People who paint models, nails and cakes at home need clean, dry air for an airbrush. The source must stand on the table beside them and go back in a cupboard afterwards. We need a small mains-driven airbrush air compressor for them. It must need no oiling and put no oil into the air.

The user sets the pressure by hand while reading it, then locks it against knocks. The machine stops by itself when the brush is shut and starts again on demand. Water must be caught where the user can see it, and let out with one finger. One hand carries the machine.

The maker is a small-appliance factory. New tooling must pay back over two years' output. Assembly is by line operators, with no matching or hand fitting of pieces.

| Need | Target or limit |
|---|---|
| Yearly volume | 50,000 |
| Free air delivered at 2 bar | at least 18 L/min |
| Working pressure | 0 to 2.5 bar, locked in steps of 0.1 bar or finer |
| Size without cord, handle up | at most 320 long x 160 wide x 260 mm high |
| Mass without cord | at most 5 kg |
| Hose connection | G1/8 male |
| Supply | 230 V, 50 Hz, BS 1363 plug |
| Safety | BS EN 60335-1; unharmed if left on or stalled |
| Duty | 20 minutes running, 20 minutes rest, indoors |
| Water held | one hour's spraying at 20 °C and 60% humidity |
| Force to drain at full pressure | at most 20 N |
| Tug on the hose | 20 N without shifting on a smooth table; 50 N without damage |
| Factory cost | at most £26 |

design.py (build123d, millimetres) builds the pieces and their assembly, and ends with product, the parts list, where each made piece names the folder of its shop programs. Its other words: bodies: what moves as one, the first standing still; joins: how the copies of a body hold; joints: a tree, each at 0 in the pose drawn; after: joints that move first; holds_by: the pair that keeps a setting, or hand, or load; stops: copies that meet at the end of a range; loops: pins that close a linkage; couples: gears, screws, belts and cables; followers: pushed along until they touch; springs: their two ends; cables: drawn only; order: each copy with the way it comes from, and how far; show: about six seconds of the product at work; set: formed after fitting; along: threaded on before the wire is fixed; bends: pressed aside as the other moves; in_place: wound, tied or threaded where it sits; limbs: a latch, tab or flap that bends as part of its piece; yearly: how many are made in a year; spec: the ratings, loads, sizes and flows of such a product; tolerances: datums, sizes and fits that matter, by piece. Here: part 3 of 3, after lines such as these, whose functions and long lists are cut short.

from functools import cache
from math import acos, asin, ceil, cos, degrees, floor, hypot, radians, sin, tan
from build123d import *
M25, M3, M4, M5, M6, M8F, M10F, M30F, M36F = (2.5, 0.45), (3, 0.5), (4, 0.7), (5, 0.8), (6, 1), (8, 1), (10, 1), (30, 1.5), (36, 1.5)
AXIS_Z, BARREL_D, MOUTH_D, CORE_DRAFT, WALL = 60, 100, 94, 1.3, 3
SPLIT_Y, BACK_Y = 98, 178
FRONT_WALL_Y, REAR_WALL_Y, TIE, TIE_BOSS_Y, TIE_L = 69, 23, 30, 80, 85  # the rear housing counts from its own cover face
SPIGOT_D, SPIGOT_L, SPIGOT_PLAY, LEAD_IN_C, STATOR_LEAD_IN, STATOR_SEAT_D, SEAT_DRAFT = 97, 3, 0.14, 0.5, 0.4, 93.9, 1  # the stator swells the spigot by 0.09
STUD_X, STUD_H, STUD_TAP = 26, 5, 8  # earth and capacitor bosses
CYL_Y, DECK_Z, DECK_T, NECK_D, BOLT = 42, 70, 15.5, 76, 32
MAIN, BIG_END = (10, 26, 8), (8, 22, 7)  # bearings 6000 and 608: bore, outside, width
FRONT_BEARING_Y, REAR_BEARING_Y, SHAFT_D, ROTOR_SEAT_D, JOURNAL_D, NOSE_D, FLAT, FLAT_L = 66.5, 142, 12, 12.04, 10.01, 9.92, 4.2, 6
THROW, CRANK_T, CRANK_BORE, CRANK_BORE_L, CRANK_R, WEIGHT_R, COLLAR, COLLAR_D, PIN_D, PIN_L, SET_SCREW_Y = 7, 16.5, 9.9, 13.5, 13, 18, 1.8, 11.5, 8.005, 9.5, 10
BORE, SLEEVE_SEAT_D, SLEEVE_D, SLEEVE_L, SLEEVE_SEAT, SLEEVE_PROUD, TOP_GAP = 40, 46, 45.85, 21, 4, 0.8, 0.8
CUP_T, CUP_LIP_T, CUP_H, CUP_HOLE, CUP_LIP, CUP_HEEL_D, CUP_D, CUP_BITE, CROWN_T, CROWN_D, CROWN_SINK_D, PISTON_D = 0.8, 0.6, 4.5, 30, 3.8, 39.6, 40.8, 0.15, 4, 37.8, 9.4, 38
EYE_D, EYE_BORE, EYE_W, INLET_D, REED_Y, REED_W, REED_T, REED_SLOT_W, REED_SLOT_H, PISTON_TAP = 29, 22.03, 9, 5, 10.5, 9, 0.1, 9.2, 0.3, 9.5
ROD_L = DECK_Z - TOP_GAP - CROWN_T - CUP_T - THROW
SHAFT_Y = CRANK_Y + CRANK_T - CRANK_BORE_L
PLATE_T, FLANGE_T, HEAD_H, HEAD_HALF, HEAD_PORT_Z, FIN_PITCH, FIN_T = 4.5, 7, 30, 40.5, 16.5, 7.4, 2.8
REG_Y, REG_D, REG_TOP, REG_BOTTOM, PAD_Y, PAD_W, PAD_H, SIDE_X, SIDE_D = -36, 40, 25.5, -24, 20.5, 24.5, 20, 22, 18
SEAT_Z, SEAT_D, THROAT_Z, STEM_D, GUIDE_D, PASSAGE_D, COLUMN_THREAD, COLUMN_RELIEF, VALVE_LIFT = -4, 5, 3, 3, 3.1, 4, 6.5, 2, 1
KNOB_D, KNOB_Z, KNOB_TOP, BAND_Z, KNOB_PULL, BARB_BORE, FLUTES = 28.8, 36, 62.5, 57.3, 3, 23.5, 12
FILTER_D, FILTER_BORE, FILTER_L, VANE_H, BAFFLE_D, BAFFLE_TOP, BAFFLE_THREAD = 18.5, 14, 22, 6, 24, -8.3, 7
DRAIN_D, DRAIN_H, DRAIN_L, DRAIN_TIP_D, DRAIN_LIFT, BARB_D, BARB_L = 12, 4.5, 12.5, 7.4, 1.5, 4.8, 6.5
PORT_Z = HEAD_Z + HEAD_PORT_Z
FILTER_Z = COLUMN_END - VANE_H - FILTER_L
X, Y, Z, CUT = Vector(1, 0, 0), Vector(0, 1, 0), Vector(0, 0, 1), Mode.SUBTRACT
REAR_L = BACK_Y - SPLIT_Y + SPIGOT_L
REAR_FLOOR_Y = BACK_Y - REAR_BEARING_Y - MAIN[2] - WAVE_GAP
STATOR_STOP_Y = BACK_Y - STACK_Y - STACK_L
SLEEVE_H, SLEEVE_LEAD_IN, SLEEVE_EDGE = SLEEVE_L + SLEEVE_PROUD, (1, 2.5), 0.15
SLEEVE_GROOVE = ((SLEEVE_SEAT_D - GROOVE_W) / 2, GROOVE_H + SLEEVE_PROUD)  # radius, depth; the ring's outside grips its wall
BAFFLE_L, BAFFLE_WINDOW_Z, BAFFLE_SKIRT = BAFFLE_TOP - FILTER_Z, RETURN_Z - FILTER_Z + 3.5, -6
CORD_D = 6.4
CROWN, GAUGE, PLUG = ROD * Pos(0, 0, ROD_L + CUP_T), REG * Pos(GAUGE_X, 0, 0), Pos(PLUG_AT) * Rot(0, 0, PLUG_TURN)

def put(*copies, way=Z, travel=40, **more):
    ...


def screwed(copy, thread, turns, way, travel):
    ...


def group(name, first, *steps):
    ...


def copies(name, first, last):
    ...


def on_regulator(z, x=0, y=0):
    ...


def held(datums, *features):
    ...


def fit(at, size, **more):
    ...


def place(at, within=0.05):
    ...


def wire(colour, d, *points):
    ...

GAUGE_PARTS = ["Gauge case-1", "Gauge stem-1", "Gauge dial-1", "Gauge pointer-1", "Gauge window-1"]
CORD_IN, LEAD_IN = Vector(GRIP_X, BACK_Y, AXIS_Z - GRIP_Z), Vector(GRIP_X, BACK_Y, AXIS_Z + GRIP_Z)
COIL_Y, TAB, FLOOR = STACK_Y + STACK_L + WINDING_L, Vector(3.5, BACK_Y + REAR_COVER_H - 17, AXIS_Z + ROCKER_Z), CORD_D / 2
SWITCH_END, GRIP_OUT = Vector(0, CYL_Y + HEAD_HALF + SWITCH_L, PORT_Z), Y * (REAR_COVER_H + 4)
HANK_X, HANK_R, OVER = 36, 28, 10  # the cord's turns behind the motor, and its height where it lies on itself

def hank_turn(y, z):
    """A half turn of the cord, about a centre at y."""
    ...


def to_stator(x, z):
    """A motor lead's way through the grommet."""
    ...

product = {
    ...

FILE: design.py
    "cables": [  # the crimps that join the cores and the sleeved flag terminals on the rocker are left out
        wire("black", CORD_D, ((PLUG * Pos(10, 29, 0)).position, (0.35, 1, 0)), ((142, 229, 11), (-1, 0.3, 0)), ((100, 238, OVER), -X), *hank_turn(262, FLOOR),  # the cord; no cable bends tighter than 3 d
             ((84, 262, FLOOR), (1, -1, 0)), ((117, 222, FLOOR), (1, -1, 0)), ((158, 220, FLOOR), (1, 1, 0)), ((156, 261, FLOOR), (-1, 1, 0)), ((120, 267, 6), (-1, -0.3, 0.1)), ((86, 256, OVER), (-1, -0.3, 0)),
             *hank_turn(272, OVER), ((126, 293, FLOOR), X), ((153, 267, 12), (0, -1, 0.4)), ((126, 241, 22), (-1, 0, 0.2)), ((58, 228, 40), (-1, -0.3, 0.2)), (CORD_IN + GRIP_OUT, -Y), (CORD_IN, -Y)),
        wire("black", CORD_D, (SWITCH_END, Y), ((10, 142, 137), (0.7, 0.3, -1)), ((23, 138, 118), (0.8, -0.5, -1)), ((39, 139, 98), (0.8, 0.4, -1)),  # the switch's lead passes under the folded handle
             ((57, 160, 71), (0.5, 1, -0.9)), ((63, 199, 53), (-0.5, 1, 0.1)), ((40, 211, 65), (-1, -0.3, 0.7)), (LEAD_IN + GRIP_OUT, -Y), (LEAD_IN, -Y)),
        wire("brown", 2.2, (CORD_IN + Z * 1.5, -Y), ((22, 164, 63), (0.4, -0.5, 0.9)), ((14, 158, 83), (-0.9, 0.1, 0.7)), (TAB, Y)),  # live, to the rocker
        wire("brown", 2.2, (TAB - X * 7, -Y), ((10, 158, 82), (1, 0.2, -0.5)), (LEAD_IN - X * 1.5, Y)),  # on to the pressure switch
        wire("black", 2.2, (LEAD_IN + X * 1.5, -Y), ((35, 167, 58), (-0.1, 0.1, -1)), ((22, 169, 44), (-1, 0, -0.4)), *to_stator(1.3, 1.3)),  # and to the windings
        wire("blue", 2.2, (CORD_IN - X * 1.5, -Y), *to_stator(1.3, -1.3)),  # neutral
        wire("green", 2.2, (CORD_IN + X * 1.5, -Y), ((34, 164, 55), (0.9, -0.6, 0.1)), ((42, 157, 44), (-0.2, -0.1, -0.8)), ((32, 159, 37), (-1, 0.4, 0.2)),  # earth, with a loop of slack
             ((STUD_X, BACK_Y - REAR_WALL_Y + STUD_H + 1.8, AXIS_Z - 15), Z)),
        *[wire(colour, 1.8, ((x, 166, AXIS_Z - 14), -Z), *to_stator(-1.3, z)) for colour, x, z in (("red", 6, 1.3), ("yellow", -6, -1.3))],  # capacitor
    ],
    "order": [
        {"put": ["Front housing-1"]},
        group("rotor", "Shaft-1", put("Rotor-1", way=Y, travel=70), put("Main bearing inner-1", "Main bearing outer-1", way=-Y), put("Main bearing inner-2", "Main bearing outer-2", way=Y)),
        put("@rotor", way=Y, travel=70),
        group("rear", "Rear housing-1", put("Grommet-1", way=Y), put("Wave washer-1", way=-Y, travel=70), put("Stator-1", way=-Y, travel=70)),
        put("@rear", way=Y, travel=90),
        put(*copies("Tie screw", 1, 4), way=Y, travel=120),
        put("Crank-1", way=-Y, travel=70), put("Set screw, thread lock-1", travel=70),
        group("piston", "Rod-1", put("Rod bearing inner-1", "Rod bearing outer-1", way=-Y), put("Cup seal-1"), put("Piston plate-1"), put("Piston screw, thread lock-1"), put("Reed-1"), put("Reed screw, thread lock-1")),
        {"put": ["@piston"], "path": [[0, -10.8, 0], [0, 0, 22], [0, 10.8, 0], [0, 0, 70]]},
        {"put": ["Crank clip-1"], "path": [[0, 0, 9], [0, -50, 0]]},
        put("Sleeve-1"),
        group("plate", "Seal plate-1", put("Outlet valve-1"), put("Sleeve seal-1", way=-Z), put("Head seal-1")),
        put("@plate"), put("Head-1"),
        group("handle", "Handle-1", {"put": ["Grip-1"], "in_place": "poured"}, put("Bracket-1", way=X, travel=20), put("Bracket-2", way=-X, travel=20), put("Rivet-1", way=-X), put("Rivet-2", way=X)),  # the grip is injection moulded on
        put("Pressure switch-1", way=Y), put("Safety valve-1"), put("@handle", travel=80), put(*copies("Washer", 1, 2)), put(*copies("Head bolt, thread lock", 1, 4), travel=50),
        put("Capacitor-1", "Earth washer-1", way=Y), put("Earth terminal-1", way=Y), put("Capacitor screw-1", "Earth screw-1", way=Y),
        group("panel", "Rear cover-1", put("Rocker switch-1", "Cord grip-1", "Cord grip-2", way=Y)),
        put("@panel", way=Y), put(*copies("Cover screw", 5, 8), way=Y),
        put("Gasket-1", way=-Y), put("Front cover-1", way=-Y), put(*copies("Cover screw", 1, 4), way=-Y),
        put(*copies("Foot", 1, 4), way=-Z),
        group("pin", "Drain pin-1", put("Pin seal-1", way=-Z)),
        group("drain", "Drain body-1", put("@pin"), put("Drain spring-1", way=-Z), put("Drain barb-1", way=-Z), put("Drain seal-1", way=-Z)),
        group("bowl", "Bowl-1", put("@drain", travel=90), put("Drain nut-1", way=-Z), put("Bowl seal-1")),
        group("valve", "Valve stem-1", {"put": ["Valve seal-1"], "in_place": "poured"}),  # the rubber is compression moulded on
        group("element", "Baffle-1", put("Filter-1"), put("Swirl vane-1"), put("Return spring-1")),
        group("diaphragm", "Spring plate-1", put("Diaphragm-1", way=-Z)),
        group("adjuster", "Adjusting screw-1", put("Adjusting nut-1", way=-Z), put("Screw clip-1", way=-X)),
        group("bonnet", "Bonnet-1", put("@adjuster", way=-Z)),
        group("regulator", "Regulator body-1", put("@valve", way=-Z), screwed("@element", M10F, 7, -Z, 30), screwed("@bowl", M36F, 6, -Z, 40), put("Guard-1", way=-Z, travel=100), put(*copies("Guard screw", 1, 2), way=-Z), put("@diaphragm"), put("Main spring-1"),
              screwed("@bonnet", M36F, 8, Z, 40), screwed("Ring-1", M30F, 6, Z, 30), put("Knob-1"), put("Outlet nipple-1", way=-Y)),  # the knob snaps over the tower
        put("Inlet nipple-1", way=-Y), put("@regulator", way=-Y), put(*GAUGE_PARTS, way=-X),
        put("Plug-1", "Earth pin-1", "Plug pin-1", "Plug pin-2", travel=60),  # the plug comes moulded on its cord, which goes in with its grip
    ],
    "show": [
        {"move": {"pull": KNOB_PULL}, "seconds": 0.4},
        {"move": {"set": 1440, "valve": VALVE_LIFT, "motor": 1800, "pointer": 85}, "seconds": 3, "steady": True},
        {"move": {"pull": 0, "valve": 0}, "seconds": 0.4},
        {"move": {"drain": DRAIN_LIFT}, "seconds": 0.4},
        {"move": {"drain": 0, "pointer": 0}, "seconds": 0.4},
        {"move": {"handle": 140}, "seconds": 1.4},
    ],

    "tolerances": {  # air gap, the wave washer's room, the piston's top gap and the sleeve's O-ring depend on these
        "Front housing": held([(0, SPLIT_Y, BARREL_D / 2 - 0.5), (0, SPLIT_Y - 1, SPIGOT_D / 2)],
                              fit((0, FRONT_BEARING_Y + 4, MAIN[1] / 2), "H7", position=0.05, ra=0.8), fit((0, SPLIT_Y - 1, SPIGOT_D / 2), "H7"),
                              place((0, FRONT_BEARING_Y, MAIN[1] / 2 - 1)), place((0, CYL_Y + HEAD_HALF - 1, DECK_Z)), place((SLEEVE_SEAT_D / 2 - 0.7, CYL_Y, DECK_Z - SLEEVE_L))),
        "Rear housing": held([(0, REAR_L - SPIGOT_L, BARREL_D / 2 - 0.5), (0, REAR_L - 2, (SPIGOT_D - SPIGOT_PLAY) / 2)],
                             fit((0, REAR_FLOOR_Y + 4, MAIN[1] / 2), "H7", position=0.05, ra=0.8), fit((0, STATOR_STOP_Y + 20, STATOR_SEAT_D / 2), "JS6", position=0.05),
                             fit((0, REAR_L - 2, (SPIGOT_D - SPIGOT_PLAY) / 2), "js8"), place((0, REAR_FLOOR_Y, MAIN[1] / 2 - 1))),
        "Shaft": held([(SHAFT_D / 2 - 0.5, 0, FRONT_BEARING_Y + MAIN[2] - SHAFT_Y), (JOURNAL_D / 2, 0, FRONT_BEARING_Y + 4 - SHAFT_Y)],
                      fit((NOSE_D / 2, 0, 2), "js5", position=0.02), *[fit((JOURNAL_D / 2, 0, y + 4 - SHAFT_Y), "h5") for y in (FRONT_BEARING_Y, REAR_BEARING_Y)],
                      place((SHAFT_D / 2 - 0.5, 0, REAR_BEARING_Y - SHAFT_Y))),
        "Crank": held([(0, 0, CRANK_BORE_L - CRANK_T), (CRANK_BORE / 2, 0, 2 - CRANK_T)],
                      fit((CRANK_BORE / 2, 0, 2 - CRANK_T), "JS7"), fit((PIN_D / 2, THROW, COLLAR + 3), "js5", position=0.1, ra=0.8)),
        "Rod": held([(PISTON_D / 2 - 2, 0, ROD_L), (0, BIG_END[2] / 2, EYE_BORE / 2 - 0.7)], fit((EYE_BORE / 2, 0, 0), "H7", position=0.1)),
        "Piston plate": held([(REED_Y, 0, -CUP_T)], place((REED_Y, 0, CROWN_T))),
        "Sleeve": held([(SLEEVE_D / 2 - 1, 0, 0), (SLEEVE_D / 2, 0, 10)], fit((SLEEVE_D / 2, 0, 10), "h8"), fit((BORE / 2, 0, 10), "H8", ra=0.4), place((SLEEVE_D / 2 - 1, 0, SLEEVE_H))),
        "Seal plate": held([(HEAD_HALF - 5, 0, 0), (SLEEVE_SEAT_D / 2, 0, 1)], fit((SLEEVE_SEAT_D / 2, 0, 1), "H9"), place((SLEEVE_GROOVE[0], 0, SLEEVE_GROOVE[1]))),
    },
    "spec": {
        "volts": 230, "watts": 125, "rpm": 1450, "grams": 4350,
        "mates": [["Outlet nipple-1", "G1/8"]],
        "loads": [{"in": "Head-1", "bar": 5.5}, {"in": "Bowl-1", "bar": 5.5}, {"in": "Regulator body-1", "bar": 5.5}],  # what the safety valve allows
        "flows": [
            {"of": "air", "bar": 4, "in": [0, CYL_Y - 15, PORT_Z], "out": on_regulator(FILTER_Z + 10, x=FILTER_D / 2 + 2), "bore": 2},  # from the head to the filter
            {"of": "air", "bar": 4, "in": on_regulator(FILTER_Z + BAFFLE_WINDOW_Z, x=4), "out": on_regulator(0, y=-PAD_Y - 13), "open": {"valve": VALVE_LIFT}, "shut": {"valve": 0}, "bore": 2},  # and on from it; its pores are not drawn
        ],
    },
}
